We run a group of prosthetics clinics and fit each leg to one wearer, from a scan of the limb. We need a passive above-knee prosthetic leg with its socket, without battery or motor, for wearers who walk indoors and on dry, level ground.

1. Wearer: up to 80 kg (785 N). The wearer must be able to stand on the straight leg without working a lock by hand.
2. Loads: 4,130 N static, pressed from the socket along the shin with the knee straight; 135 N m at the ankle at push-off; 75 N m at the knee against its straight stop; 50 N m of twist about the shin.
3. Knee: at least 80° of bend for sitting. In swing the shin must come straight by itself and land softly.
4. Ankle: the shin must lean at least 20° forward and 15° back over a flat foot, with a cushioned heel strike.
5. Size: knee centre 440 to 520 mm above the sole, to suit the wearer; end of the limb at most 110 mm above the knee centre; bare foot at most 230 mm long and 70 mm wide.
6. Mass: at most 4 kg complete.
7. Stock parts it must accept: pyramid adapters with four M6 screws on a 36 mm square, 30 mm shin tube, M36 × 1.5 socket thread, 16 mm suction valve.
8. Fitting: foot and socket must each tilt at least 5° every way. Our fitter sets springing and damping for each wearer with hand tools.
9. Life: 2,000 steps a day for three years, with sweat.
10. Volume and cost: 40 a year, at no more than €5,000 each to make.
11. Maker: a small precision workshop with milling, turning, sheet work, welding and composite lay-up, and suppliers for castings, mouldings, printed metal and plastic, springs, heat treatment and coatings.

**Design reasoning**

**1. What the loads do at each joint**

- Push-off: 135 N m is the wearer's 785 N acting 172 mm ahead of the ankle. The foot must be firm out to there.
- Static load: with the knee straight, the socket's adapter sits about 23 mm ahead of the knee axis. The 4,130 N therefore also gives 4,130 × 0.023 = 95 N m at the knee, more than the repeated 75. At the ankle it gives about 115 N m, less than push-off does.

So the ankle is sized by push-off, and the knee by 75 N m repeated and 95 N m once. The upright and the sill of the rear link are also sized for the 4,130 N applied at the forefoot.

**2. An ankle whose spring can be changed**

A carbon leaf 50 mm wide and about 5 mm thick would bend some 14° under 135 N m. It loses because its stiffness is fixed when it is moulded, and each wearer needs their own. I choose a hinged ankle with a coil-over strut instead.

The strut runs from a pin 176 mm ahead of the ankle to one 59 mm up the upright. Foot, strut and upright form a triangle, so push-off mainly stretches the foot.

- The lever is 59 mm, so the strut carries 135 / 0.059 = 2.3 kN.
- The coil has 8 mm wire, is 43 mm across and has 6.5 active turns: 81,500 × 8⁴ / (8 × 35³ × 6.5) = 150 N/mm.
- It reaches 135 N m at about 14° of lean, at 540 MPa in the wire. At the forward bumper, 23.5° of lean, it gives 219 N m.

**3. A heel strike that the coil cannot soften**

A coil this stiff would make a harsh heel. The damper is therefore fully out when the shin is plumb. Behind plumb, the strut's eye draws a plunger out of a barrel and squeezes a rubber tube through 15.9 mm. The rubber should give about 13 N m at 8°, an estimate still to be tested. The barrel sits inside the coil, so it adds no width.

**4. A knee that is held straight but lets the wearer sit**

The simplest knee has its shock directly between head and frame, with the eye 15 mm behind the axle. Its lever fades well enough, but the straight stop then needs a cross-member high between the cheeks, and the frame's gap can no longer be milled straight through.

I use a rear link and a rocker instead. Both stops then act at the base, which is solid anyway for the shin adapter. The price is two more moving pieces and higher pin loads.

- The coil gives 9.7 N/mm and is squeezed 30 mm with the knee straight: 293 N on an effective lever of 14.7 mm, most of it gained through rocker and link, holds it with 4.3 N m.
- The lever fades as the knee bends. By estimate it passes centre at about 86°, so a seated wearer's shin stays bent.
- By estimate, the wearer's weight passes 14 mm ahead of the axis in stance and holds the knee straight.

**5. Where 95 N m goes**

- The link's lever is 19.1 mm: 95 / 0.0191 = 5.0 kN of pull.
- The rocker turns this into about 7.4 kN on a 20 × 36 mm rubber pad: 10 MPa.
- Pull and pad both lift the rocker, so its axle holds 12.4 kN. All main axles are 12 mm hardened steel.

**6. Titanium only where aluminium would tire or yield**

- Upright: two walls of 6.4 × 19 mm have a modulus of 770 mm³, so 135 N m gives 175 MPa. 7075 tires at about 160, so this piece is titanium grade 5.
- Ankle pyramid: milled in one with the upright. Some 120 mm ahead of the ankle, 4,130 N give about 500 N m. That would pull the bolt of a separate pyramid, 16.5 mm behind the upright's front edge, with some 30 kN and open the joint. In one piece, the upright's walls see 500,000 / 770 = 650 MPa, below the yield of about 830.
- Link: some 70 mm ahead of the knee, 4,130 N give 290 N m, which pull the link with 15.2 kN. A 5 mm sill under its window would yield at about 1,200 MPa, so the sill is 15 mm deep. The 6 mm strips beside the window are too slender to clamp its ends, so it bends as if it only rested on them: 7,600 × 11.1 / 300 = about 280 MPa. The eyes have 3.5 mm beside each bush and see some 230 MPa on average. Their bores at least double that, which comes close to the yield of 7075, so the link is titanium too.
- Pylon: 30 mm tube with a 2 mm wall has a modulus of 1,155 mm³, which gives 117 MPa. 7075 stands that.
- Knee frame, head and rocker are 7075. The foot is 6061.
- Sole: the foot's body is 52 mm wide and alone would give little sideways support. A 5 mm sole below the axle heads spreads to the 70 mm allowed, which moves each edge from 26 to 35 mm off the middle and costs 50 g.

The cost aim rules out titanium for the other pieces we make, and the mass limit rules out steel for the large pieces.

**7. A low build between limb and knee**

The socket's threaded anchor is sunk 15 mm into a 21 mm floor, which puts the end of the limb about 90 mm above the knee centre. Six M4 screws clamp the anchor through steel sleeves, because plastic alone would creep and lose their preload.

The socket is sintered in PA12 straight from the scan, with a 4 mm wall that thickens toward the seat. The model still draws a sample shape, which each wearer's scan must replace. A laminated socket needs a positive form and hand work for every wearer.

**8. Bought parts and cables**

I buy two sealed oil dampers with adjustable rebound, the four-hole pyramid and tube adapters, the socket receiver, valve, plain bushes, sleeves and screws. Developing dampers for 40 legs a year would break the cost aim. There are no cables or hoses.

**Making**

- Milled from solid: foot, upright with its pyramid, knee frame, head, rocker, link, collar. Forty a year repay no casting or forging tools.
- Turned: axles, pins, heel mount, preload collars, socket anchor, tube inserts, the ankle strut's eye. The anchor and eye are then milled.
- Cut from sheet, tube or foam: cover plate, backing plate, pads, bumpers, pylon.
- Wound by a spring maker: both coils.
- Most aluminium is anodised; the cover plate is painted and the preload collars are left bare. Pins and anchor are passivated against sweat.

**Assembly and service**

1. Press in the bushes.
2. Fit rubber and plunger into the heel barrel and screw on the eye. Join the barrel to the damper rod with its cap, then pass coil and collar over the eye.
3. Pin the ankle strut into the upright.
4. Screw one four-hole pyramid onto the knee head and the other, with its pad, under the frame. Join head, shock, link and rocker with four pins. Lower them into the frame and fit both axles from the inner side.
5. Screw the anchor to the socket through the backing plate, add pad and valve, turn in the receiver and pinch it.
6. Set the ankle in the foot, then add tube clamp, collar, pylon, knee and socket. Align, and lock the set screws.

For another wearer's height, only the pylon is cut anew. An ankle coil is changed by taking out the strut's upper axle and unscrewing its collar.

**Check against the brief**

- 80 kg, standing without a hand lock: to be tested; the 14 mm margin is an estimate.
- 4,130 N static: to be tested; the worked stresses lie below yield.
- 135 N m at the ankle and 75 N m at the knee: to be tested for fatigue; the upright's 175 MPa and the pylon's 117 lie below yield, while foot, knee frame, head, rocker and socket have yet to be worked out.
- 50 N m of twist: to be tested; the tube clamp works out at 57 N m with friction guessed at 0.12, and the socket anchor's clamp must be worked out too.
- Knee bend: met, 92°.
- Shin straightens and lands softly: to be tested, with the damper's knob.
- Ankle: met as travel, 23.5° forward and 16.5° back; with this coil, push-off uses about 14° of the forward lean, and 20° would take some 190 N m. If the wearer must reach 20° in walking, a softer coil is needed: please tell me. Heel cushioning: to be tested.
- Knee height: met, 483 mm with the 131 mm pylon; pylons of 88 to 168 mm cover 440 to 520.
- Limb end: met, 90 mm. Foot: met, 208 mm long and 70 mm wide at the sole, which is the limit, so the width's tolerance may only run downward.
- Mass: to be tested by weighing; the estimate is 3.9 kg, without a knee brake.
- Stock parts: met, with four M6 on a 36 mm square at knee head and frame, a 30 mm tube, M36 × 1.5 in the anchor and a 16 mm valve.
- Tilt: met if counted from square: about 5.5° at the ankle, the tightest. The alignment drawn uses 3.5° of that, and 6° at the socket; if you count from there, please tell me: the upright's pyramid and the knee head's seat must then be milled at those angles. Springing and damping: met, by threaded collars and knobs.
- Three-year life and sweat: to be tested.
- 40 a year: not shown; it takes no moulds or dies, only simple jigs, but the hours for each leg must be added up.
- €5,000: not costed, which must be done before release. Bought dampers and adapters, processes without moulds or dies, and sparing titanium serve it.

Trade-off I accept:

- The knee stops at 92°, which is enough to sit but not to squat.

Weak spots that must change, as each can end in a fall:

- The knee has no brake, so it gives way if loaded while bent. It needs one that the wearer's weight applies and swing releases; its grip has to be worked out and tested, and it adds mass, for which some 0.1 kg is left, and may take some of the 20 mm left below the limb.
- Only the upright's walls and the link's sill are sized for the static load applied at the forefoot. Foot, strut, the ankle pyramid's neck, adapters, pylon, knee frame, head, rocker, axles, pins, knee stop, the socket with its anchor and the rest of the link have to be worked out for the same 500 N m at the ankle and 290 N m at the knee.

The model that follows has no brake, and those other parts are not yet sized for that load. Both hold up its release: please let no wearer walk on the leg until they are settled, built in and tested.

design.py (build123d, millimetres) builds the pieces and their assembly, and ends with product, the parts list, where each made piece names the folder of its shop programs. Its other words: bodies: what moves as one, the first standing still; joins: how the copies of a body hold; joints: a tree, each at 0 in the pose drawn; after: joints that move first; holds_by: the pair that keeps a setting, or hand, or load; stops: copies that meet at the end of a range; loops: pins that close a linkage; followers: pushed along until they touch; springs: their two ends; order: each copy with the way it comes from, and how far; show: about six seconds of the product at work; stands: false if it is held, hung or bolted down; carries: the load of its use; yearly: how many are made in a year; spec: the ratings, loads, sizes and flows of such a product. Part 1 of 2:

FILE: design.py
"""Passive above-knee prosthesis for a left leg. The toe points to -x, the outer side is -y."""
import functools
import math

from build123d import *


# ---------------------------------------------------------------- stance and ranges
UPRIGHT_LEAN = 12                   # forward from plumb
SHIN_LEAN = 8.5
KNEE_BEND = 20                      # knee head against the shin; this stance is 0 for the ranges
SOCKET_TRIM = 6                     # socket set forward on its pyramid
KNEE_RANGE = (-22, 72)              # from 2 degrees past straight to 92 of bend, each on its squeezed pad
ANKLE_RANGE = (-25, 15)             # toe down to toe up
KNEE_STRAIGHT, SHIN_PLUMB = -KNEE_BEND, -SHIN_LEAN              # where the coils bring the unloaded leg
WEARER_NEWTONS, PROOF_NEWTONS = 785, 4130                       # an 80 kg wearer's weight and static test load
ANKLE_NEWTON_METRES, KNEE_NEWTON_METRES = 135, 75               # at push-off; the knee's bears on its extension pad

# ---------------------------------------------------------------- pivots; axles and pins go in from the inner side
LEAD_IN, END_PLAY, JOURNAL_FIT = 0.3, 0.4, 0.02                 # journals are ground to f7
FINE_PITCH, RELIEF, THREAD_ROOT = 1, 1.5, 0.7
AXLE_D, AXLE_HEAD_PLAY = 12, 0.1
AXLE_WALL, FOOT_AXLE_WALL = 4, 2                                # an axle's screw, at 8 N m, clamps so much of the outer wall against its end
AXLE_HEAD_D, AXLE_HEAD, AXLE_HEAD_BEVEL, AXLE_KEY = 16, 4, 1, 6
AXLE_THREAD, AXLE_THREAD_DEPTH, AXLE_DRILL, AXLE_DRILL_DEPTH = 8, 16, 6.8, 18.5
PIVOT_SCREW_LENGTH, PIVOT_SCREW_HOLE = 16, 8.4
LINK_PIN_D, PIN_JOURNAL, PIN_THREAD, PIN_THREAD_LENGTH, PIN_RELIEF, PIN_KEY = 10, 34, 8, 8.5, 2, 5
KEY_DEPTH, KEY_DRILL_DEPTH = 4, 5                               # hexagon sockets
BUSH_WALL, BUSH_PLAY, BUSH_FLANGE_D, BUSH_FLANGE = 1, 0.05, 20, 1   # wrapped plain bushes ISO 3547
PIVOT_BUSH_LENGTH, EYE_BUSH_LENGTH, LINK_BUSH_LENGTH = 9, 12, 10
AXLE_BUSH_D, LINK_BUSH_D = AXLE_D + 2 * BUSH_WALL, LINK_PIN_D + 2 * BUSH_WALL

# ---------------------------------------------------------------- foot
TOE_X, HEEL_X, FOOT_WIDTH, FOOT_HEIGHT = -192, 16, 52, 29
SOLE_WIDTH, SOLE_THICKNESS = 70, 5                              # spreads below the axles' heads
ANKLE, TOE_PIN = (0, 18), (-176, 21)
RECESS_FRONT, RECESS_STEP, RECESS_BACK, RECESS_WIDTH = -188, -20, 13, 43
RECESS_FLOOR, RECESS_RADIUS, HEEL_RADIUS = 5.5, 4.2, 2.6

# ---------------------------------------------------------------- ankle upright
UPRIGHT_DEPTH, UPRIGHT_WIDTH, UPRIGHT_HEIGHT = 19, 26, 93
UPRIGHT_FLARE_X, UPRIGHT_FLARE_FROM, UPRIGHT_FLARE_TO = -16.5, 79, 90
SHOCK_PIN, SHOCK_PIN_BOSS_D, SHOCK_PIN_BOSS = (-2.5, 59), 18, 1.5
SHOCK_PIN_WIDTH = UPRIGHT_WIDTH + 2 * SHOCK_PIN_BOSS
UPRIGHT_WINDOWS = ((13.5, 38), (45.5, 74))
WINDOW_RADIUS = 2.6                                             # cutter's corner
EYE_RELIEF_X, EYE_RELIEF_Z = -4, (42, 55)                       # clears the rod's eye with the toe down

# ---------------------------------------------------------------- modular adapters: pyramid, receiver, 30 mm tube, four M6 holes on a 36 mm square
DOME_R, DOME_CENTRE, DOME_TOP = 25, -10.5, 12
PYRAMID_TOP, PYRAMID_WIDTH, PYRAMID_SLOPE, PYRAMID_CORNER_D, PYRAMID_HOLE = 22.6, 17.5, 14, 22, 8.3
ANKLE_PYRAMID_D = 37
FOUR_HOLE_SQUARE, FOUR_HOLE_PLATE, FOUR_HOLE_THICKNESS, FOUR_HOLE_RADIUS = 36, 50.8, 4, 4
ADAPTER_SCREW, ADAPTER_HEAD_D, ADAPTER_HEAD = 6, 8.5, 6
HEAD_SCREW_LENGTH, BASE_SCREW_LENGTH = 12, 10
RECEIVER_D, RECEIVER_RIM, RECEIVER_SHOULDER, RECEIVER_ROOM, RECEIVER_ROOM_RADIUS = 34, 8, 22.5, 26, 7
RECEIVER_BOSS_D, RECEIVER_BOSS = 12, 11.5
BEAD_D, BEAD_FROM, BEAD_Z, BEAD_RADIUS = 37.5, 15, 22, 2.5      # the tube adapters flare to a round shoulder
SET_SCREW, SET_SCREW_TIP_D, SET_SCREW_Z = 8, 6.8, 18
SHORT_SET_SCREW, MIDDLE_SET_SCREW, LONG_SET_SCREW = 10, 12, 14  # to suit each pyramid's tilt
SLEEVE_D, TUBE_SEAT, TUBE_SLEEVE_TOP, TUBE_CLAMP_TOP, CLAMP_SLIT_LENGTH = 32, 29, 50, 56, 22
SOCKET_THREAD, SOCKET_PITCH, SOCKET_SEAT, SOCKET_THREAD_LENGTH = 36, 1.5, 26.5, 14.5
PYLON_D, PYLON_WALL, PYLON_LENGTH, GLUE_GAP = 30, 2, 131, 0.1
INSERT_LENGTH, INSERT_WALL = 22, 1.5
COLLAR_D, COLLAR_HEIGHT, COLLAR_EAR_X, COLLAR_EAR_ROOT, COLLAR_SCREW_X = 37, 15, 26, 8, 21.5
EAR_WIDTH, EAR_RADIUS, SLIT = 14, 2.6, 1.5
PINCH_SCREW_LENGTH, PINCH_SPOT = 12, 1.5
COLLAR_PINCH, ANCHOR_PINCH = dict(d=5, clear=5.5, spot=9), dict(d=5, clear=5.5, spot=9.5)

# ---------------------------------------------------------------- knee frame; outlines are corners (x, z, radius) from the middle of its underside
FRAME_GAP, CHEEK, BASE_HEIGHT = 46, 8, 10
FRAME_WIDTH = FRAME_GAP + 2 * CHEEK
KNEE_AXIS, ROCKER_AXIS = (0, 183), (0, 38.5)
LINK_TOP, LINK_BOTTOM = (24.5, 196), (31, 48)
SHOCK_BOTTOM = (-23.5, 33)
FRAME_OUTLINE = ((-28.5, 0, 0), (27.5, 0, 0), (44, 75, 225), (13, 203.5, 18), (-15, 203.5, 18), (-52, 92, 265))
FRAME_WINDOW = ((-22, 56, 4.5), (25.5, 56, 4.5), (25.5, 86, 150), (5.5, 169.5, 10), (-10.5, 169.5, 10), (-29, 108, 170))
FRAME_SMALL_WINDOW = ((-4, 10.5, 8), (23, 10.5, 8), (23, 27, 5), (-12, 27, 5))
SIGHT_HOLE, SIGHT_HOLE_D = (-23.5, 22), 4.5
SLOT_RADIUS = 4.2                                               # cutter's corner
SCOOP_CLEARANCE, SCOOP_WIDTH, SCOOP_RADIUS = 0.8, 45.8, 3       # a trough in the base takes the rocker at full bend
SCOOP_FRONT_SLOPE, SCOOP_REAR_SLOPE = 30, 20
STOP_PAD = dict(x=-19, length=20, width=36, thickness=4)        # in the rocker's sole; 75 N m squeeze it by 0.5
FLEXION_PAD = dict(x=20.5, length=8, width=24, thickness=8)     # on the lower adapter, through a window in the base
PAD_RADIUS, PAD_ROOM, PAD_POCKET = 2.6, 1, 1.5                  # room to bulge

# ---------------------------------------------------------------- knee head, from the knee axis
HUB_WIDTH, FLANGE_SEAT_D = FRAME_GAP - 2 * BUSH_FLANGE - END_PLAY, 20.4     # between the bushes' flanges, in head and rocker
PIN_SHOULDER_Y = HUB_WIDTH / 2 - LEAD_IN - PIN_JOURNAL
HEAD_WIDTH, HEAD_TOP, HEAD_NOSE_X, HEAD_PYRAMID_X, HEAD_PIN_SINK_D = 45, 33, -55, -22, 11.5
HEAD_BARREL_R, HEAD_NOSE_R, HEAD_BROW = 10.5, 1.2, (6, 23, 10)
HEAD_NOTCH = (17, 3.5, -6.5)                                    # clears the link's shoulders
HEAD_EYE, HEAD_LUG_R = (-1, -15.5), 9                           # the shock hangs under the axle, so that its lever fades as the knee bends
HEAD_POCKET, HEAD_POCKET_DEPTH = ((-47, 25, 2.1), (-19, -5, 2.1), (-13, 19.5, 14), (3, 19.5, 2.1), (3, 25, 2.1)), 9
EYE_SLOT_TOP, LINK_SLOT_X, LINK_SLOT_FLOOR = -4, 5.5, 8
HEAD_THREAD_DEPTH, HEAD_DRILL_DEPTH = 10.2, 11.8

# ---------------------------------------------------------------- rear link, and the rocker as it lies with the knee straight
LINK_EYE_R, LINK_EYE_WIDTH, LINK_EYE_BLEND, LINK_WIDTH, LINK_THICKNESS = 9.5, 9.6, 4.5, 33, 8
LINK_SHOULDERS, LINK_NECK_RADII = (17, 21), (4.5, 8)
LINK_WINDOW, LINK_WINDOW_WIDTH = (37, 112), 21
COVER_TOP, COVER_LENGTH, COVER_WIDTH, COVER_THICKNESS = 33.5, 62, 37, 1.5
COVER_SCREW, COVER_SCREW_LENGTH, COVER_SCREW_Z, COVER_SCREW_PITCH, COVER_EAR_D, COVER_HOLE = 4, 6, 31, 11, 7.6, 4.3
ROCKER_HUB_R, ROCKER_BARREL_R, ROCKER_NOSE_R = 10.5, 9.5, 9.5
ROCKER_SOLE, ROCKER_TOE_R, ROCKER_HEEL_R = (-30.5, -5), 1.5, 5
ROCKER_WAIST_R, ROCKER_WAIST = 20, 6.5                          # clears the link's shoulders
ROCKER_FORK_X, ROCKER_LINK_SLOT_X, SLOT_FLOOR_PLAY = -8.5, 9, 0.8

# ---------------------------------------------------------------- coil-over shocks on bought oil dampers; z runs from the body's eye to the rod's
DAMPER_D, DAMPER_STROKE = 26, 25                                # M26x1 for a collar
DAMPER_BORE, DAMPER_ROD_D, DAMPER_PISTON, DAMPER_GUIDE, DAMPER_PLAY = 18, 10, 4, 6, 0.05
KNEE_DAMPER_LENGTH, KNEE_EYE_R, KNEE_EYE_WIDTH = 145, 8.5, 12
KNEE_TUBE, KNEE_TUBE_THREAD, KNEE_TUBE_FLOOR = (24.5, 100), 20, 40
KNEE_KNOB_Z, KNEE_KNOB_D, KNEE_KNOB_REACH = 18, 7, 11
RETAINER_D, RETAINER_TOP_D, RETAINER_TOP, RETAINER_RIM, RETAINER_FACE = 39, 18, 10.5, 14, 17    # from the rod's eye
KNEE_PILOT_D, KNEE_PILOT = 31, 2                                # centres the coil at both ends
TOE_EYE_R, TOE_HUB_R, TOE_HUB_WIDTH = 9, 8.5, RECESS_WIDTH - END_PLAY       # the eye's hub spans the foot's recess
DAMPER_HEAD_WIDTH, DAMPER_BROW_X, DAMPER_BROW_Z, DAMPER_BROW_R, DAMPER_HOLLOW = 23, -17.5, 16, 3, (-20.5, 5.5, -8)
SEAT_NECK_Z, SEAT_NECK_D, SEAT_RIM_Z, SEAT_Z, SEAT_D = 31, 28, 38, 42, 39
SPIGOT_D, SPIGOT_Z = 22, 34                                     # the tube's end in the head
KNOB_Z, KNOB_D, KNOB_NECK_D, KNOB_HEIGHT, KNOB_LIFT = 23, 19, 14.5, 3, 5
NEEDLE_THREAD, NEEDLE_LENGTH = 8, 8
ROD_THREAD, ROD_END, ROD_KEY = 8, 10.5, 4

# ---------------------------------------------------------------- heel mount: a rubber spring between the ankle's damper and its eye, inside the coil
BARREL_BORE, BARREL_LENGTH, BARREL_WALL, BARREL_THREAD_LENGTH, BARREL_HOLE_Z = 21, 52, 8, 18, 15
CAP_THREAD, CAP_THREAD_LENGTH, CAP_FLANGE = 22, 7, 5
PLUNGER_HEAD, PLUNGER_HEAD_PLAY, PLUNGER_STEM_D, PLUNGER_STEM_PLAY = 3, 0.1, 8, 0.04
PLUNGER_THREAD, PLUNGER_THREAD_LENGTH, PLUNGER_STOP_D = 6, 10, 10
HEEL_BUMPER_D, HEEL_BUMPER_LENGTH, HEEL_BUMPER_FITTED = 15, 34, 33      # 80 Shore A: 13 N m at 8 degrees toe down from plumb, 40 N m at the end
BUMPER_D, BUMPER_THICKNESS, BUMPER_SQUEEZE = 22, 2, 0.3
ROD_EYE_R, ROD_EYE_NECK, EYE_FLOAT = 9.5, 17.5, 0.6
ANKLE_EYE_LENGTH, ANKLE_EYE_D, ROD_EYE_THREAD_DEPTH, ROD_EYE_DRILL_DEPTH = 24, 22.6, 11.5, 13.1
EYE_SLOT, LINK_SLOT, KNEE_EYE_SLOT = EYE_BUSH_LENGTH + 2 * EYE_FLOAT, LINK_BUSH_LENGTH + END_PLAY, KNEE_EYE_WIDTH + END_PLAY
ANKLE_SLOT = UPRIGHT_WIDTH + 2 * BUSH_FLANGE + END_PLAY

# ---------------------------------------------------------------- collars and coils; a collar's back, rim and face are measured from the nearer eye
KNEE_PRELOAD = dict(d=39, back_d=36, back=26.5, rim=27.5, face=33, pilot=KNEE_PILOT, holes=6)
ANKLE_PRELOAD = dict(d=42, back_d=30, back=19.5, rim=25, face=36, pilot=0, holes=18)
SPANNER_HOLE_D, SPANNER_HOLE_DEPTH, SPANNER_HOLE_DROP = 3, 3, 2.5
GRUB_SCREW, GRUB_SCREW_LENGTH = 3, 6
# 9.7 N/mm: 4.3 N m hold the knee straight, 2.8 are left at 60 degrees, and from 86 on the shock is past centre and lets the wearer sit
KNEE_COIL = dict(wire=3.8, outer=39, active_coils=5, free_length=122)
# 150 N/mm: takes load from the plumb shin on, and gives 135 N m, at 540 MPa, with 14 degrees of lean; its bumper is 9 degrees further
ANKLE_COIL = dict(wire=8, outer=43, active_coils=6.5, free_length=102)

# ---------------------------------------------------------------- socket, from the middle of its underside
SOCKET_WALL, SOCKET_FLOOR, SOCKET_FLOOR_R = 4, 21, 35
LIP_GAIN = 0.08                                                 # the lip thickens so much for each mm that it reaches out
SOCKET_DRIFT = 0.3                                              # inward shift of a section, for each mm backward
# height, backward shift, radius
SOCKET_ROWS = ((0, 2, 28), (5, 2.5, 32), (12, 3.5, 37.5), (30, 5.5, 47.5), (60, 8, 57.5), (100, 13, 63), (150, 19, 67.5), (200, 25.5, 70),
               (250, 27, 71), (300, 29, 70), (340, 30, 68))
SOCKET_SECTIONS, WALL_POINTS, LIP_POINTS = 90, 14, 8
LINING_FROM = 0.12                                              # share of the wall's height where the inside leaves the floor's cup
# bearing from the back toward the inner side, top of the wall, reach and rise of the lip
SOCKET_BRIM = ((-180, 261, 6, 7), (-155, 279, 3, 6), (-131, 290, 6, 5), (-106, 302, 7, 5), (-80, 314, 8, 5), (-59, 315, 8, 5), (-40, 306, 7, 5),
               (-27, 294, 5, 5), (-17, 274, 4, 5), (-11, 251, 4, 5), (-6, 230, 4, 5), (0, 216, 6, 4), (8, 210, 9, 3), (16, 210, 14, 2),
               (26, 215, 25, 2), (37, 223, 34, 9), (50, 232, 38, 16), (66, 233, 31, 10), (82, 230, 21, 7), (105, 226, 10, 7), (140, 237, 8, 7))
BRIM_BLEND = 16                                                 # the lip begins so far under the wall's top
ANCHOR_D, ANCHOR_HEIGHT, ANCHOR_BAND, ANCHOR_FIT = 50, 15, 7, 0.3
ANCHOR_EAR_X, ANCHOR_EAR_FRONT, ANCHOR_EAR_DROP, ANCHOR_PINCH_AT = 30, 20.5, 5.5, (25, -0.5)
ANCHOR_TURN = 90                                                # its ear looks to the inner side
ANCHOR_SCREWS, ANCHOR_PCD, ANCHOR_SCREW, ANCHOR_SCREW_LENGTH, ANCHOR_SCREW_HOLE = 6, 43.5, 4, 16, 4.5
ANCHOR_THREAD_DEPTH, ANCHOR_DRILL, ANCHOR_DRILL_DEPTH = 8, 3.3, 9.2
FLOOR_SLEEVE_D, FLOOR_SLEEVE_BORE, FLOOR_SLEEVE_FIT = 6, 4.3, 0.3       # carry the screws' preload through the plastic floor
BACKING_D, BACKING_THICKNESS, COUNTERSINK_D, END_PAD_D, END_PAD_THICKNESS = 56, 4, 9.2, 56, 6
VALVE_BEARING, VALVE_Z, VALVE_D, VALVE_HEAD_D, VALVE_HEAD, VALVE_BOSS_D, VALVE_BOSS = 135, 62, 16, 24, 4, 28, 8

BOTTOM = (Align.CENTER, Align.CENTER, Align.MIN)
TOP = (Align.CENTER, Align.CENTER, Align.MAX)


# ================================================================ plane geometry
def turned(point, angle, about=(0, 0)):
    """The point turned anticlockwise."""
    c, s, x, y = math.cos(math.radians(angle)), math.sin(math.radians(angle)), point[0] - about[0], point[1] - about[1]
    return about[0] + c * x - s * y, about[1] + s * x + c * y


def offset_from(a, b):
    return b[0] - a[0], b[1] - a[1]


def bearing(a, b):
    return math.degrees(math.atan2(b[1] - a[1], b[0] - a[0]))


def rounded(corners):
    """A face with straight sides through corners (x, y, radius)."""
    face = Face(Wire.make_polygon([c[:2] for c in corners]))
    for x, y, radius in corners:
        if radius:
            face = face.fillet_2d(radius, [face.vertices().sort_by_distance((x, y, 0))[0]])
    return face if face.normal_at().Z > 0 else -face


def wrapped(circles):
    """A face whose outline runs anticlockwise round circles (x, y, radius); a negative radius is a hollow."""
    pairs = list(zip(circles, circles[1:] + circles[:1]))
    ways = [bearing(a, b) - 90 - math.degrees(math.asin((b[2] - a[2]) / math.dist(a[:2], b[:2]))) for a, b in pairs]
    on = lambda c, way: turned((c[0] + c[2], c[1]), way, c)
    edges = []
    for (a, b), way, onward in zip(pairs, ways, ways[1:] + ways[:1]):
        sweep = (onward - way) % 360 if b[2] > 0 else -((way - onward) % 360)
        edges += [Edge.make_line(on(a, way), on(b, way)), Edge.make_three_point_arc(on(b, way), on(b, way + sweep / 2), on(b, onward))]
    return Face(Wire(edges))


def through(table, column, x):
    """The value at x of a smooth curve through a table's rows, without overshoot."""
    slopes = [(b[column] - a[column]) / (b[0] - a[0]) for a, b in zip(table, table[1:])]
    slopes = [slopes[0], *(2 * p * q / (p + q) if p * q > 0 else 0 for p, q in zip(slopes, slopes[1:])), slopes[-1]]
    k = max(i for i in range(len(table) - 1) if table[i][0] <= x)
    step = table[k + 1][0] - table[k][0]
    t = (x - table[k][0]) / step
    return ((1 + 2 * t) * table[k][column] + t * step * slopes[k]) * (1 - t) ** 2 + ((3 - 2 * t) * table[k + 1][column] + (t - 1) * step * slopes[k + 1]) * t * t


def flank(point, y):
    """The plane that looks outward from a side face, at the point (x, z)."""
    return Plane((point[0], y, point[1]), x_dir=(1, 0, 0), z_dir=(0, math.copysign(1, y), 0))


def cross_bore(point, d, width):
    """A through bore along y with a lead-in at each mouth."""
    with Locations(flank(point, -width / 2), flank(point, width / 2)):
        CounterSinkHole(d / 2, d / 2 + LEAD_IN, width, 90)


def axle_bore(point, width, wall):
    """From the inner side to a seat in the outer wall, which the axle's screw goes through."""
    with Locations(flank(point, width / 2)):
        CounterSinkHole(AXLE_D / 2, AXLE_D / 2 + LEAD_IN, width - wall, 90)
        Hole(PIVOT_SCREW_HOLE / 2, width)


def pin_bore(point, width):
    """From the inner side to a shoulder, and tapped from there on."""
    with Locations(flank(point, width / 2)):
        CounterSinkHole(LINK_PIN_D / 2, LINK_PIN_D / 2 + LEAD_IN, width / 2 - PIN_SHOULDER_Y, 90)
        Hole(PIN_THREAD / 2, width)


def key_socket(key):
    """A hexagon down from z = 0, broached in a drilled hole."""
    with BuildPart() as socket:
        with BuildSketch():
            RegularPolygon(key / 2, 6, major_radius=False)
        extrude(amount=-KEY_DEPTH)
        add(drilled(key - 0.1, KEY_DRILL_DEPTH, 140))
    return socket.part


def threaded_end(d, length, relief=RELIEF):
    """The half section of a male thread, from its tip at z = 0 to the shoulder."""
    neck = d / 2 - THREAD_ROOT * relief / RELIEF
    return [(neck, 0), (d / 2, d / 2 - neck), (d / 2, length - relief), (neck, length - relief), (neck, length)]


def drilled(d, depth, point=118):
    """A blind hole down from z = 0 that ends in a drill's point."""
    return Solid.revolve(Face(Plane.XZ * Wire.make_polygon([(0, 0), (d / 2, 0), (d / 2, -depth), (0, -depth - d / 2 / math.tan(math.radians(point / 2)))])), 360, Axis.Z)


def turned_piece(profile):
    """A round piece from its half section (radius, z)."""
    with BuildPart() as piece:
        with BuildSketch(Plane.XZ):
            add(Face(Wire.make_polygon(profile)))
        revolve(axis=Axis.Z)
    return piece.part


def sleeve_profile(bore, d, length, lead=LEAD_IN):
    return [(bore / 2, 0), (d / 2 - lead, 0), (d / 2, lead), (d / 2, length - lead), (d / 2 - lead, length), (bore / 2, length)]


def tube(bore, d, length):
    with BuildPart() as piece:
        with BuildSketch():
            Circle(d / 2)
            Circle(bore / 2, mode=Mode.SUBTRACT)
        extrude(amount=length)
    return piece.part


# ================================================================ the linkages
LINK_LENGTH = math.dist(LINK_TOP, LINK_BOTTOM)
LINK_EYES = [(0, 0), (0, -LINK_LENGTH)]
HEAD_PIN = turned(offset_from(KNEE_AXIS, LINK_TOP), KNEE_BEND)
KNEE_SHOCK_TOP = turned((KNEE_AXIS[0] + HEAD_EYE[0], KNEE_AXIS[1] + HEAD_EYE[1]), -KNEE_BEND, KNEE_AXIS)
ANKLE_SHOCK_TOP = turned((ANKLE[0] + SHOCK_PIN[0], ANKLE[1] + SHOCK_PIN[1]), UPRIGHT_LEAN, ANKLE)
KNEE_SHOCK_LENGTH, ANKLE_SHOCK_LENGTH = math.dist(SHOCK_BOTTOM, KNEE_SHOCK_TOP), math.dist(TOE_PIN, ANKLE_SHOCK_TOP)
KNEE_COIL["fitted_length"] = KNEE_SHOCK_LENGTH - RETAINER_FACE - KNEE_PRELOAD["face"]
ANKLE_COIL["fitted_length"] = ANKLE_SHOCK_LENGTH - ANKLE_PRELOAD["face"] - SEAT_Z


def rocker_swing(flexion):
    """How far the rocker's rear arm drops, in degrees, when the knee bends on from its stance."""
    top = turned(LINK_TOP, -flexion, KNEE_AXIS)
    span, arm = math.dist(top, ROCKER_AXIS), math.dist(ROCKER_AXIS, LINK_BOTTOM)
    return bearing(ROCKER_AXIS, LINK_BOTTOM) - bearing(ROCKER_AXIS, top) + math.degrees(math.acos((span ** 2 + arm ** 2 - LINK_LENGTH ** 2) / (2 * span * arm)))


def ankle_stroke(toe_up):
    """How far the ankle's strut closes when the shin leans on from its stance."""
    return ANKLE_SHOCK_LENGTH - math.dist(TOE_PIN, turned(ANKLE_SHOCK_TOP, toe_up, ANKLE))


ROCKER_DROP = -rocker_swing(KNEE_STRAIGHT)
ROCKER_REAR, ROCKER_FRONT = (turned(offset_from(ROCKER_AXIS, pin), ROCKER_DROP) for pin in (LINK_BOTTOM, SHOCK_BOTTOM))
ROCKER_SOLE_Z = BASE_HEIGHT + STOP_PAD["thickness"] - PAD_POCKET - ROCKER_AXIS[1]
FLEXION_STOP = turned(LINK_BOTTOM, -rocker_swing(KNEE_RANGE[1]), ROCKER_AXIS)
# the ankle's damper is fully out with the shin plumb; further toe down is the heel mount's travel
ANKLE_COIL_RANGE = (round(ankle_stroke(SHIN_PLUMB), 1), round(ankle_stroke(ANKLE_RANGE[1]), 1))
HEEL_TRAVEL = round(ANKLE_COIL_RANGE[0] - ankle_stroke(ANKLE_RANGE[0]), 1)
BARREL_Z = ANKLE_SHOCK_LENGTH - ANKLE_EYE_LENGTH - BUMPER_THICKNESS - BARREL_LENGTH
CAP_Z = BARREL_Z - CAP_FLANGE
ANKLE_TUBE_TOP = CAP_Z - BUMPER_THICKNESS + BUMPER_SQUEEZE - ANKLE_COIL_RANGE[1]
HEEL_BUMPER_Z = BARREL_Z + BARREL_LENGTH - BARREL_WALL - HEEL_BUMPER_FITTED
FOUR_HOLES = [(sx * FOUR_HOLE_SQUARE / 2, sy * FOUR_HOLE_SQUARE / 2) for sx in (-1, 1) for sy in (-1, 1)]
ANCHOR_HOLES = [turned((ANCHOR_PCD / 2, 0), k * 360 / ANCHOR_SCREWS) for k in range(ANCHOR_SCREWS)]
COVER_HOLES = [(side * COVER_SCREW_PITCH / 2, -COVER_SCREW_Z) for side in (-1, 1)]


# ================================================================ foot and ankle
def make_foot():
    wide, narrow = RECESS_WIDTH / 2, ANKLE_SLOT / 2
    half = [(RECESS_FRONT, wide, RECESS_RADIUS), (RECESS_STEP, wide, RECESS_RADIUS), (RECESS_STEP, narrow, 2), (RECESS_BACK, narrow, HEEL_RADIUS)]
    with BuildPart() as foot:
        with Locations(((TOE_X + HEEL_X) / 2, 0, 0)):
            Box(HEEL_X - TOE_X, FOOT_WIDTH, FOOT_HEIGHT, align=BOTTOM)
            Box(HEEL_X - TOE_X, SOLE_WIDTH, SOLE_THICKNESS, align=BOTTOM)
        with BuildSketch(Plane.XY.offset(RECESS_FLOOR)):
            add(rounded([(x, -y, r) for x, y, r in half] + half[::-1]))
        extrude(amount=FOOT_HEIGHT, mode=Mode.SUBTRACT)
        levels = foot.edges().group_by(Axis.Z)
        chamfer(levels[0] + levels[-1], LEAD_IN)
        for point in (ANKLE, TOE_PIN):
            axle_bore(point, FOOT_WIDTH, FOOT_AXLE_WALL)
    return foot.part


def make_upright():
    half = UPRIGHT_DEPTH / 2
    with BuildPart() as upright:
        with BuildSketch(Plane.XZ) as side:
            add(rounded([(-half, 0, 0), (half, 0, 0), (half, UPRIGHT_FLARE_FROM, 10), (-UPRIGHT_FLARE_X, UPRIGHT_FLARE_TO, 4),
                         (-UPRIGHT_FLARE_X, UPRIGHT_HEIGHT, 0), (UPRIGHT_FLARE_X, UPRIGHT_HEIGHT, 0),
                         (UPRIGHT_FLARE_X, UPRIGHT_FLARE_TO, 4), (-half, UPRIGHT_FLARE_FROM, 20)]))
            Circle(half)
            with Locations(SHOCK_PIN):
                Circle(SHOCK_PIN_BOSS_D / 2 + 0.5)
            fillet([v for v in side.vertices() if abs(v.X + half) < 0.01 and abs(v.Y - SHOCK_PIN[1]) < SHOCK_PIN_BOSS_D / 2], 6.5)
        extrude(amount=UPRIGHT_WIDTH / 2, both=True)
        with BuildSketch(Plane.XZ):
            with Locations(SHOCK_PIN):
                Circle(SHOCK_PIN_BOSS_D / 2)
        extrude(amount=UPRIGHT_WIDTH / 2 + SHOCK_PIN_BOSS, both=True)
        with BuildSketch(Plane.YZ):
            for low, high in UPRIGHT_WINDOWS:
                with Locations((0, (low + high) / 2)):
                    RectangleRounded(EYE_SLOT, high - low, WINDOW_RADIUS)
        extrude(amount=UPRIGHT_DEPTH, both=True, mode=Mode.SUBTRACT)
        back = upright.faces().filter_by(Axis.X).sort_by(SortBy.AREA)[-1]
        chamfer([edge for window in back.inner_wires() for edge in window.edges()], LEAD_IN)
        with BuildSketch(Plane.YZ.offset(EYE_RELIEF_X)):
            with Locations((0, sum(EYE_RELIEF_Z) / 2)):
                RectangleRounded(EYE_SLOT, EYE_RELIEF_Z[1] - EYE_RELIEF_Z[0], WINDOW_RADIUS)
        extrude(amount=-UPRIGHT_DEPTH, mode=Mode.SUBTRACT)
        cross_bore((0, 0), AXLE_BUSH_D, UPRIGHT_WIDTH)
        axle_bore(SHOCK_PIN, SHOCK_PIN_WIDTH, AXLE_WALL)
        with Locations((0, 0, UPRIGHT_HEIGHT)):
            add(dome_and_pyramid(ANKLE_PYRAMID_D))
    return upright.part


def dome_radius(z):
    return math.sqrt(DOME_R ** 2 - (z - DOME_CENTRE) ** 2)


def pyramid_half_width(z):
    return PYRAMID_WIDTH / 2 - (PYRAMID_TOP - z) * math.tan(math.radians(PYRAMID_SLOPE))


def dome_and_pyramid(d):
    """The standard male adapter: a spherical seat, d across at the most, under an inverted pyramid."""
    with BuildPart() as male:
        with BuildSketch(Plane.XY.offset(DOME_TOP)):
            Rectangle(2 * pyramid_half_width(DOME_TOP), 2 * pyramid_half_width(DOME_TOP))
        with BuildSketch(Plane.XY.offset(PYRAMID_TOP)):
            Rectangle(PYRAMID_WIDTH, PYRAMID_WIDTH)
        loft(ruled=True)
        Cylinder(PYRAMID_CORNER_D / 2, PYRAMID_TOP, align=BOTTOM, mode=Mode.INTERSECT)
        with BuildSketch(Plane.XZ):
            with Locations((0, DOME_CENTRE)):
                Circle(DOME_R)
            Rectangle(d / 2, DOME_TOP, align=Align.MIN, mode=Mode.INTERSECT)
        revolve(axis=Axis.Z)
    return male.part


# ================================================================ axles and pins
def axle_profile(depth):
    r, head, under = (AXLE_D - JOURNAL_FIT) / 2, AXLE_HEAD_D / 2, depth + AXLE_HEAD_PLAY
    return [(r - LEAD_IN, 0), (r, LEAD_IN), (r, under), (head, under), (head, under + AXLE_HEAD - AXLE_HEAD_BEVEL), (head - AXLE_HEAD_BEVEL, under + AXLE_HEAD)]


def axle(depth):
    """For a bore so deep. A key in its head holds it while the screw draws its end (z = 0) into the seat."""
    top = depth + AXLE_HEAD_PLAY + AXLE_HEAD
    with BuildPart() as piece:
        add(turned_piece([(0, 0), *axle_profile(depth), (0, top)]))
        with Locations((0, 0, top)):
            add(key_socket(AXLE_KEY), mode=Mode.SUBTRACT)
        with Locations(Location((0, 0, 0), (180, 0, 0))):
            Hole(AXLE_THREAD / 2, AXLE_THREAD_DEPTH)
            add(drilled(AXLE_DRILL, AXLE_DRILL_DEPTH, 140), mode=Mode.SUBTRACT)
    return piece.part


def make_axle():
    return axle(FOOT_WIDTH - FOOT_AXLE_WALL)


def make_knee_axle():
    return axle(FRAME_WIDTH - AXLE_WALL)


def make_short_axle():
    return axle(SHOCK_PIN_WIDTH - AXLE_WALL)


PIN_LENGTH = PIN_THREAD_LENGTH + PIN_JOURNAL


def link_pin_profile():
    r = (LINK_PIN_D - JOURNAL_FIT) / 2
    return [*threaded_end(PIN_THREAD, PIN_THREAD_LENGTH, PIN_RELIEF), (r - LEAD_IN, PIN_THREAD_LENGTH), (r, PIN_THREAD_LENGTH + LEAD_IN),
            (r, PIN_LENGTH - LEAD_IN), (r - LEAD_IN, PIN_LENGTH)]


def make_link_pin():
    """Slides through the inner cheek and the bush, and screws home against its shoulder in the outer cheek."""
    with BuildPart() as pin:
        add(turned_piece([(0, 0), *link_pin_profile(), (0, PIN_LENGTH)]))
        with Locations((0, 0, PIN_LENGTH)):
            add(key_socket(PIN_KEY), mode=Mode.SUBTRACT)
    return pin.part


# ================================================================ pylon
INSERT_D = PYLON_D - 2 * PYLON_WALL - GLUE_GAP
INSERT_BORE = PYLON_D - 2 * PYLON_WALL - 2 * INSERT_WALL


def make_pylon():
    return tube(PYLON_D - 2 * PYLON_WALL, PYLON_D, PYLON_LENGTH)


def make_tube_insert():
    return turned_piece(sleeve_profile(INSERT_BORE, INSERT_D, INSERT_LENGTH, 0.5))


def ear_radius(d, ear_x):
    return min(EAR_RADIUS, (ear_x - d / 2) / 2 + 0.3)


def ring_with_ear(d, ear_x, root=None):
    with BuildSketch() as outline:
        Circle(d / 2)
        Rectangle(ear_x, EAR_WIDTH, align=(Align.MIN, Align.CENTER))
        fillet([v for v in outline.vertices() if 0 < v.X < d / 2 and abs(v.Y) > 1], root or ear_radius(d, ear_x))
        fillet(outline.vertices().group_by(Axis.X)[-1], ear_radius(d, ear_x))
    return outline.sketch


def pinch_seat(point):
    """Where the head of a clamp's screw bears."""
    return flank(point, PINCH_SPOT - EAR_WIDTH / 2)


def pinch(point, screw, reach, top):
    """The slit of a clamp, up to z = top, and its screw's hole: spot-faced and clear on -y, tapped on +y."""
    with Locations((0, 0, top)):
        Box(reach, SLIT, reach, align=(Align.MIN, Align.CENTER, Align.MAX), mode=Mode.SUBTRACT)
    with Locations(pinch_seat(point)):
        Hole(screw["d"] / 2, EAR_WIDTH)
        Hole(screw["clear"] / 2, EAR_WIDTH / 2 - PINCH_SPOT)
        Cylinder(screw["spot"] / 2, reach / 2, align=BOTTOM, mode=Mode.SUBTRACT)


def make_collar():
    with BuildPart() as collar:
        with BuildSketch():
            add(ring_with_ear(COLLAR_D, COLLAR_EAR_X, COLLAR_EAR_ROOT))
        extrude(amount=COLLAR_HEIGHT)
        with Locations((0, 0, COLLAR_HEIGHT), Location((0, 0, 0), (180, 0, 0))):
            CounterSinkHole(SLEEVE_D / 2, SLEEVE_D / 2 + LEAD_IN, COLLAR_HEIGHT, 90)
        pinch((COLLAR_SCREW_X, COLLAR_HEIGHT / 2), COLLAR_PINCH, COLLAR_D, COLLAR_HEIGHT)
    return collar.part


# ================================================================ knee
def scoop_outline(r):
    """The trough's section: two slopes that meet in an arc of radius r about the link's lower pin at full bend."""
    x, z = FLEXION_STOP
    rear, front = (turned((x + CHEEK + BASE_HEIGHT, z), way, FLEXION_STOP) for way in (SCOOP_REAR_SLOPE, 180 - SCOOP_FRONT_SLOPE))
    return wrapped([(*front, r), (x, z, r), (*rear, r)])


def pad_outline(pad, room=0):
    with BuildSketch() as outline:
        RectangleRounded(pad["length"] + room, pad["width"] + room, PAD_RADIUS)
    return outline.face()


def make_knee_frame():
    """Two windowed cheeks and the base between them, in one piece."""
    with BuildPart() as scoop:
        with BuildSketch(Plane.XZ):
            add(scoop_outline(ROCKER_BARREL_R + SCOOP_CLEARANCE))
        extrude(amount=SCOOP_WIDTH / 2, both=True)
        fillet(scoop.edges().filter_by(Axis.Y, reverse=True), SCOOP_RADIUS)
    with BuildPart() as frame:
        with BuildSketch(Plane.XZ):
            add(rounded(FRAME_OUTLINE))
            add(rounded(FRAME_WINDOW), mode=Mode.SUBTRACT)
            add(rounded(FRAME_SMALL_WINDOW), mode=Mode.SUBTRACT)
            with Locations(SIGHT_HOLE):
                Circle(SIGHT_HOLE_D / 2, mode=Mode.SUBTRACT)
        extrude(amount=FRAME_WIDTH / 2, both=True)
        with BuildSketch(Plane.YZ):
            with Locations((0, BASE_HEIGHT)):
                RectangleRounded(FRAME_GAP, 2 * KNEE_AXIS[1], SLOT_RADIUS, align=(Align.CENTER, Align.MIN))
        extrude(amount=FRAME_WIDTH, both=True, mode=Mode.SUBTRACT)
        add(scoop.part, mode=Mode.SUBTRACT)
        for point in (KNEE_AXIS, ROCKER_AXIS):
            axle_bore(point, FRAME_WIDTH, AXLE_WALL)
        with BuildSketch():
            with Locations((FLEXION_PAD["x"], 0)):
                add(pad_outline(FLEXION_PAD, PAD_ROOM))
            with Locations(FOUR_HOLES):
                Circle(ADAPTER_SCREW / 2)
        extrude(amount=BASE_HEIGHT + SLOT_RADIUS, mode=Mode.SUBTRACT)
    return frame.part


def pad(sizes):
    with BuildPart() as piece:
        with BuildSketch():
            add(pad_outline(sizes))
        extrude(amount=sizes["thickness"])
    return piece.part


def make_stop_pad():
    return pad(STOP_PAD)


def make_flexion_pad():
    return pad(FLEXION_PAD)


def make_knee_head():
    with BuildPart() as head:
        with BuildSketch(Plane.XZ):
            add(wrapped([(HEAD_NOSE_X, HEAD_TOP - HEAD_NOSE_R, HEAD_NOSE_R), (*HEAD_EYE, HEAD_LUG_R), HEAD_NOTCH, (*HEAD_PIN, HEAD_BARREL_R), HEAD_BROW]))
        extrude(amount=HEAD_WIDTH / 2, both=True)
        with BuildSketch(Plane.XZ.offset(HEAD_WIDTH / 2), Plane.XZ.offset(HEAD_POCKET_DEPTH - HEAD_WIDTH / 2)):
            add(rounded(HEAD_POCKET))
        extrude(amount=-HEAD_POCKET_DEPTH, mode=Mode.SUBTRACT)
        with Locations(flank((0, 0), -HUB_WIDTH / 2), flank((0, 0), HUB_WIDTH / 2)):
            Cylinder(FLANGE_SEAT_D / 2, BUSH_FLANGE, align=BOTTOM, mode=Mode.SUBTRACT)
        cross_bore((0, 0), AXLE_BUSH_D, HUB_WIDTH)
        for point in (HEAD_PIN, HEAD_EYE):
            pin_bore(point, HEAD_WIDTH)
        with Locations(flank(HEAD_PIN, -HEAD_WIDTH / 2)):
            CounterSinkHole(PIN_THREAD / 2, HEAD_PIN_SINK_D / 2, HEAD_POCKET_DEPTH, 90)
        with Locations((0, 0, EYE_SLOT_TOP)):
            Box(-2 * HEAD_NOSE_X, KNEE_EYE_SLOT, HEAD_TOP, align=TOP, mode=Mode.SUBTRACT)
        with BuildSketch(Plane.XY.offset(LINK_SLOT_FLOOR)):
            with Locations((LINK_SLOT_X, 0)):
                RectangleRounded(HEAD_WIDTH, LINK_SLOT, SLOT_RADIUS, align=(Align.MIN, Align.CENTER))
        extrude(amount=HEAD_TOP, mode=Mode.SUBTRACT)
        with Locations([(HEAD_PYRAMID_X + x, y, HEAD_TOP) for x, y in FOUR_HOLES]):
            Cylinder(ADAPTER_SCREW / 2, HEAD_THREAD_DEPTH, align=TOP, mode=Mode.SUBTRACT)
            add(drilled(ADAPTER_SCREW - 1, HEAD_DRILL_DEPTH, 140), mode=Mode.SUBTRACT)
    return head.part


def link_outline():
    """Seen from behind: a wide blade between two narrow necks."""
    neck, wide, top, bottom = LINK_EYE_WIDTH / 2, LINK_WIDTH / 2, -LINK_SHOULDERS[0], LINK_SHOULDERS[1] - LINK_LENGTH
    half = [(neck, LINK_EYE_R + 1, 0), (neck, top, LINK_NECK_RADII[0]), (wide, top, 1.5), (wide, bottom, 1.5), (neck, bottom, LINK_NECK_RADII[1]),
            (neck, -LINK_LENGTH - LINK_EYE_R - 1, 0)]
    return rounded(half + [(-y, z, r) for y, z, r in half[::-1]])


def link_side():
    with BuildSketch() as side:
        Rectangle(LINK_THICKNESS, LINK_LENGTH, align=(Align.CENTER, Align.MAX))
        with Locations(LINK_EYES):
            Circle(LINK_EYE_R)
        fillet([v for v in side.vertices() if abs(abs(v.X) - LINK_THICKNESS / 2) < 0.01], LINK_EYE_BLEND)
    return side.face()


def make_rear_link():
    """Hangs from its upper eye at the origin."""
    with BuildPart() as link:
        with BuildSketch(Plane.XZ):
            add(link_side())
        extrude(amount=LINK_WIDTH, both=True)
        with BuildSketch(Plane.YZ):
            add(link_outline())
            with Locations((0, -sum(LINK_WINDOW) / 2)):
                RectangleRounded(LINK_WINDOW_WIDTH, LINK_WINDOW[1] - LINK_WINDOW[0], WINDOW_RADIUS, mode=Mode.SUBTRACT)
            with Locations(COVER_HOLES):
                Circle(COVER_SCREW / 2, mode=Mode.SUBTRACT)
        extrude(amount=LINK_EYE_R + 1, both=True, mode=Mode.INTERSECT)
        for eye in LINK_EYES:
            cross_bore(eye, LINK_BUSH_D, LINK_EYE_WIDTH)
    return link.part


def make_rear_plate():
    """Flat, with y along the link."""
    with BuildPart() as plate:
        with BuildSketch():
            with Locations((0, -COVER_TOP)):
                RectangleRounded(COVER_WIDTH, COVER_LENGTH, 1, align=(Align.CENTER, Align.MAX))
            with Locations(COVER_HOLES):
                Circle(COVER_EAR_D / 2)
                Rectangle(COVER_EAR_D, COVER_EAR_D, align=(Align.CENTER, Align.MAX))
                Circle(COVER_HOLE / 2, mode=Mode.SUBTRACT)
        extrude(amount=COVER_THICKNESS)
    return plate.part


ROCKER_FORK_FLOOR, ROCKER_LINK_SLOT_FLOOR = ROCKER_FRONT[1] - KNEE_EYE_R - SLOT_FLOOR_PLAY, ROCKER_REAR[1] - LINK_EYE_R - SLOT_FLOOR_PLAY


def make_rocker():
    """Turns about the origin. With the knee straight its sole stands flat on the base, on the stop pad."""
    waist = turned((math.hypot(*ROCKER_REAR) / 2, ROCKER_WAIST + ROCKER_WAIST_R), bearing((0, 0), ROCKER_REAR))
    sole = [(x, ROCKER_SOLE_Z + r, r) for x, r in zip(ROCKER_SOLE, (ROCKER_TOE_R, ROCKER_HEEL_R))]
    with BuildPart() as rocker:
        with BuildSketch(Plane.XZ):
            add(wrapped([(*ROCKER_FRONT, ROCKER_NOSE_R), *sole, (*ROCKER_REAR, ROCKER_BARREL_R), (*waist, -ROCKER_WAIST_R), (0, 0, ROCKER_HUB_R)]))
        extrude(amount=HUB_WIDTH / 2, both=True)
        for x, floor, width, end in ((ROCKER_FORK_X, ROCKER_FORK_FLOOR, KNEE_EYE_SLOT, Align.MAX), (ROCKER_LINK_SLOT_X, ROCKER_LINK_SLOT_FLOOR, LINK_SLOT, Align.MIN)):
            with BuildSketch(Plane.XY.offset(floor)):
                with Locations((x, 0)):
                    RectangleRounded(HUB_WIDTH, width, SLOT_RADIUS, align=(end, Align.CENTER))
            extrude(amount=HUB_WIDTH, mode=Mode.SUBTRACT)
        with BuildSketch(Plane.XY.offset(ROCKER_SOLE_Z)):
            with Locations((STOP_PAD["x"], 0)):
                add(pad_outline(STOP_PAD, PAD_ROOM))
        extrude(amount=PAD_POCKET, mode=Mode.SUBTRACT)
        cross_bore((0, 0), AXLE_BUSH_D, HUB_WIDTH)
        for point in (ROCKER_REAR, ROCKER_FRONT):
            pin_bore(point, HUB_WIDTH)
    return rocker.part


# ================================================================ bought dampers, each part in its place along the shock
def damper_inside(floor, top):
    """A tube's half section from its mouth down: the rod's guide, then the bore."""
    guide, bore = (DAMPER_ROD_D + DAMPER_PLAY) / 2, DAMPER_BORE / 2
    return [(guide, top), (guide, top - DAMPER_GUIDE), (bore, top - DAMPER_GUIDE), (bore, floor)]


def piston_and_rod(top, out, end):
    """The half section up to z = end of a rod that can still come so far out of a tube with this top."""
    piston, z = (DAMPER_BORE - DAMPER_PLAY) / 2, top - DAMPER_GUIDE - out
    return [(0, z - DAMPER_PISTON), (piston, z - DAMPER_PISTON), (piston, z), (DAMPER_ROD_D / 2, z), (DAMPER_ROD_D / 2, end)]


def knee_damper_eye(z):
    """With its plain bush for a 10 mm pin."""
    with Locations((0, 0, z)):
        Cylinder(KNEE_EYE_R, KNEE_EYE_WIDTH, rotation=(90, 0, 0))
    cross_bore((0, z), LINK_PIN_D + BUSH_PLAY, KNEE_EYE_WIDTH)


def make_knee_damper_body():
    (bottom, top), neck, r = KNEE_TUBE, KNEE_EYE_WIDTH / 2 - 0.2, DAMPER_D / 2
    with BuildPart() as body:
        add(turned_piece([(0, 0), (neck, 0), (neck, bottom), (r - 1, bottom), (r, bottom + 1), (r, top - 1), (r - 1, top), *damper_inside(KNEE_TUBE_FLOOR, top), (0, KNEE_TUBE_FLOOR)]))
        with Locations(Location((0, 0, KNEE_KNOB_Z), (0, -90, 0))):
            Cylinder(KNEE_KNOB_D / 2, KNEE_KNOB_REACH, align=BOTTOM)
        knee_damper_eye(0)
    return body.part


def make_knee_damper_rod():
    """With the coil's fixed retainer."""
    eye, neck = KNEE_SHOCK_LENGTH, KNEE_EYE_WIDTH / 2 - 0.2
    face = eye - RETAINER_FACE
    with BuildPart() as rod:
        add(turned_piece([*piston_and_rod(KNEE_TUBE[1], KNEE_DAMPER_LENGTH - eye, face - KNEE_PILOT), (KNEE_PILOT_D / 2, face - KNEE_PILOT), (KNEE_PILOT_D / 2, face),
                          (RETAINER_D / 2, face), (RETAINER_D / 2, eye - RETAINER_RIM), (RETAINER_TOP_D / 2, eye - RETAINER_TOP), (neck, eye - RETAINER_TOP), (neck, eye), (0, eye)]))
        knee_damper_eye(eye)
    return rod.part


KNOB = Location((DAMPER_BROW_X - KNOB_LIFT, 0, KNOB_Z), (0, -90, 0))


def make_ankle_damper_head():
    """Bushed eye for a 12 mm axle, damping valve and the coil's fixed seat."""
    with BuildPart() as head:
        with BuildSketch(Plane.XZ):
            add(wrapped([(0, 0, TOE_EYE_R), (TOE_EYE_R - 1, SEAT_RIM_Z, 1), (DAMPER_BROW_X + 1, SEAT_RIM_Z, 1),
                         (DAMPER_BROW_X + DAMPER_BROW_R, DAMPER_BROW_Z, DAMPER_BROW_R), DAMPER_HOLLOW]))
        extrude(amount=DAMPER_HEAD_WIDTH / 2, both=True)
        add(turned_piece([(0, SEAT_NECK_Z), (SEAT_NECK_D / 2, SEAT_NECK_Z), (SEAT_D / 2, SEAT_RIM_Z), (SEAT_D / 2, SEAT_Z), (0, SEAT_Z)]))
        with Locations((0, 0, SEAT_Z)):
            Hole(SPIGOT_D / 2, SEAT_Z - SPIGOT_Z)
        Cylinder(TOE_HUB_R, TOE_HUB_WIDTH, rotation=(90, 0, 0))
        cross_bore((0, 0), AXLE_D + BUSH_PLAY, TOE_HUB_WIDTH)
        with Locations(KNOB):
            Cylinder(KNOB_NECK_D / 2, KNOB_LIFT, align=TOP)
            Hole(NEEDLE_THREAD / 2, NEEDLE_LENGTH + RELIEF)
    return head.part


def make_ankle_damper_tube():
    r, top = DAMPER_D / 2, ANKLE_TUBE_TOP
    return turned_piece([(SPIGOT_D / 2, SPIGOT_Z), (SPIGOT_D / 2, SEAT_Z), (r, SEAT_Z), (r, top - 1), (r - 1, top), *damper_inside(SPIGOT_Z, top)])

def make_ankle_damper_rod():
    tip = CAP_Z + ROD_END
    with BuildPart() as rod:
        add(turned_piece([*piston_and_rod(ANKLE_TUBE_TOP, -ANKLE_COIL_RANGE[0], CAP_Z), *((r, tip - z) for r, z in threaded_end(ROD_THREAD, ROD_END)[::-1]), (0, tip)]))
        with Locations((0, 0, tip)):
            add(key_socket(ROD_KEY), mode=Mode.SUBTRACT)
    return rod.part


def make_damping_knob():
    return turned_piece([(0, -NEEDLE_LENGTH), (NEEDLE_THREAD / 2, -NEEDLE_LENGTH), (NEEDLE_THREAD / 2, 0), (KNOB_NECK_D / 2, 0),
                         (KNOB_D / 2, KNOB_HEIGHT - 0.8), (KNOB_D / 2, KNOB_HEIGHT), (0, KNOB_HEIGHT)])


# ================================================================ heel mount, collars and coils
def barrel_outside():
    r = DAMPER_D / 2
    return [(r - LEAD_IN, 0), (r, LEAD_IN), (r, BARREL_LENGTH - THREAD_ROOT), (r - THREAD_ROOT, BARREL_LENGTH)]


def make_heel_barrel():
    """Lengthens the damper's rod and carries the coil's collar. A pin through its vents, between two turns of the coil, holds it while the collar is set."""
    with BuildPart() as barrel:
        add(turned_piece([(0, 0), *barrel_outside(), (0, BARREL_LENGTH)]))
        with Locations(Location((0, 0, 0), (180, 0, 0))):
            Hole(CAP_THREAD / 2, CAP_THREAD_LENGTH + RELIEF)
            Hole(BARREL_BORE / 2, BARREL_LENGTH - BARREL_WALL)
        Hole(PLUNGER_STEM_D / 2)
        with Locations((0, 0, BARREL_HOLE_Z)):
            Cylinder(SPANNER_HOLE_D / 2, 2 * DAMPER_D, rotation=(90, 0, 0), mode=Mode.SUBTRACT)
    return barrel.part


CAP_LENGTH = CAP_FLANGE + CAP_THREAD_LENGTH
CAP_HOLES = [flank((0, CAP_FLANGE / 2), side * DAMPER_D / 2) for side in (-1, 1)]


def cap_outside():
    r = DAMPER_D / 2
    return [(r - LEAD_IN, 0), (r, LEAD_IN), (r, CAP_FLANGE), *((x, CAP_LENGTH - z) for x, z in threaded_end(CAP_THREAD, CAP_THREAD_LENGTH)[::-1])]


def make_barrel_cap():
    """Screws onto the damper's rod, and the barrel onto it."""
    with BuildPart() as cap:
        add(turned_piece([(ROD_THREAD / 2, 0), *cap_outside(), (ROD_THREAD / 2, CAP_LENGTH)]))
        with Locations(CAP_HOLES):
            add(drilled(SPANNER_HOLE_D, SPANNER_HOLE_DEPTH), mode=Mode.SUBTRACT)
    return cap.part


PLUNGER_SHOULDER = HEEL_BUMPER_FITTED + BARREL_WALL + BUMPER_THICKNESS
PLUNGER_TIP = PLUNGER_SHOULDER + PLUNGER_THREAD_LENGTH


def plunger_outside():
    head, stop, stem = (BARREL_BORE - PLUNGER_HEAD_PLAY) / 2, PLUNGER_STOP_D / 2, (PLUNGER_STEM_D - PLUNGER_STEM_PLAY) / 2
    step = HEEL_BUMPER_FITTED - HEEL_TRAVEL
    return [(head - LEAD_IN, -PLUNGER_HEAD), (head, LEAD_IN - PLUNGER_HEAD), (head, 0), (stop, 0), (stop, step), (stem, step),
            (stem, PLUNGER_SHOULDER - LEAD_IN), (stem - LEAD_IN, PLUNGER_SHOULDER), *((r, PLUNGER_TIP - z) for r, z in threaded_end(PLUNGER_THREAD, PLUNGER_THREAD_LENGTH)[::-1])]


def make_heel_plunger():
    """At heel strike the eye draws it out, and its head (z = 0) squeezes the rubber against the barrel's end. Its step is the last stop."""
    with BuildPart() as plunger:
        add(turned_piece([(0, -PLUNGER_HEAD), *plunger_outside(), (0, PLUNGER_TIP)]))
        with Locations(Location((0, 0, -PLUNGER_HEAD), (180, 0, 0))):
            add(key_socket(PIN_KEY), mode=Mode.SUBTRACT)
    return plunger.part


def make_heel_bumper():
    return tube(PLUNGER_STOP_D, HEEL_BUMPER_D, HEEL_BUMPER_LENGTH)


def make_ankle_bumper():
    """One lies on each end of the heel mount: the eye lands on the rear one, and the front one on the damper at full toe up."""
    return tube(DAMPER_ROD_D + END_PLAY, BUMPER_D, BUMPER_THICKNESS)


def rod_eye_shank():
    return [(ANKLE_EYE_D / 2 - LEAD_IN, -ANKLE_EYE_LENGTH), (ANKLE_EYE_D / 2, LEAD_IN - ANKLE_EYE_LENGTH), (ANKLE_EYE_D / 2, -ROD_EYE_NECK)]


def rod_eye_outline():
    with BuildSketch() as outline:
        Circle(ROD_EYE_R)
        Rectangle(2 * ROD_EYE_R, ROD_EYE_NECK, align=(Align.CENTER, Align.MAX))
    return outline.face()


def make_ankle_rod_eye():
    """Collar and coil pass over it, so the coil is changed without opening the strut."""
    with BuildPart() as eye:
        with BuildSketch(Plane.XZ):
            add(rod_eye_outline())
        extrude(amount=EYE_BUSH_LENGTH / 2, both=True)
        add(turned_piece([(0, -ANKLE_EYE_LENGTH), *rod_eye_shank(), (0, -ROD_EYE_NECK)]))
        cross_bore((0, 0), AXLE_BUSH_D, EYE_BUSH_LENGTH)
        with Locations(Location((0, 0, -ANKLE_EYE_LENGTH), (180, 0, 0))):
            Hole(PLUNGER_THREAD / 2, ROD_EYE_THREAD_DEPTH)
            add(drilled(PLUNGER_THREAD - 1, ROD_EYE_DRILL_DEPTH, 140), mode=Mode.SUBTRACT)
    return eye.part


def preload_outside(sizes):
    r, face, pilot = sizes["d"] / 2, -sizes["face"], KNEE_PILOT_D / 2
    lead = [(pilot - LEAD_IN, face - sizes["pilot"]), (pilot, face - sizes["pilot"] + LEAD_IN), (pilot, face)] if sizes["pilot"] else []
    return [*lead, (r, face), (r, -sizes["rim"]), (sizes["back_d"] / 2, -sizes["back"])]


def spanner_holes(sizes):
    ways, r = [turned((0, 1), k * 360 / sizes["holes"]) for k in range(1, sizes["holes"])], sizes["d"] / 2
    return [Plane((x * r, y * r, -sizes["rim"] - SPANNER_HOLE_DROP), z_dir=(x, y, 0)) for x, y in ways]


def grub_hole(sizes):
    return flank((0, -(sizes["rim"] + sizes["face"]) / 2), sizes["d"] / 2)


def preload_collar(sizes):
    """The coil's adjustable seat; z = 0 is the middle of the nearer eye."""
    outside = preload_outside(sizes)
    with BuildPart() as collar:
        add(turned_piece([(DAMPER_D / 2, outside[0][1]), *outside, (DAMPER_D / 2, outside[-1][1])]))
        with Locations(spanner_holes(sizes)):
            add(drilled(SPANNER_HOLE_D, SPANNER_HOLE_DEPTH), mode=Mode.SUBTRACT)
        with Locations(grub_hole(sizes)):
            Hole(GRUB_SCREW / 2, sizes["d"] / 2)
    return collar.part


def make_knee_preload_collar():
    return preload_collar(KNEE_PRELOAD)


def make_ankle_preload_collar():
    return preload_collar(ANKLE_PRELOAD)


def coil(sizes):
    return tube(sizes["outer"] - 2 * sizes["wire"], sizes["outer"], sizes["fitted_length"])


def make_knee_spring():
    return coil(KNEE_COIL)


def make_ankle_spring():
    return coil(ANKLE_COIL)


# ================================================================ socket
def socket_point(angle, z, out=0):
    shift = through(SOCKET_ROWS, 1, z)
    x, y = turned((through(SOCKET_ROWS, 2, z) + out, 0), angle)
    return Vector(x + shift, y + SOCKET_DRIFT * shift, z)


def socket_brim(angle):
    table = [(a + turn, *rest) for turn in (-360, 0, 360) for a, *rest in SOCKET_BRIM]
    return [through(table, column, angle) for column in (1, 2, 3)]


def socket_outside(angle, run):
    """A point at one bearing: run 0 to 1 climbs the wall, 1 to 2 follows the lip that curls outward."""
    top, reach, rise = socket_brim(angle)
    root, t = top - BRIM_BLEND, run - 1
    if run <= 1:
        return socket_point(angle, run * root)
    handles = ((0, root), (0, top), (reach * reach / (reach + 2 * rise), top - 2), (reach, top + rise))
    return socket_point(angle, *(sum(math.comb(3, i) * t ** i * (1 - t) ** (3 - i) * p[k] for i, p in enumerate(handles)) for k in (1, 0)))
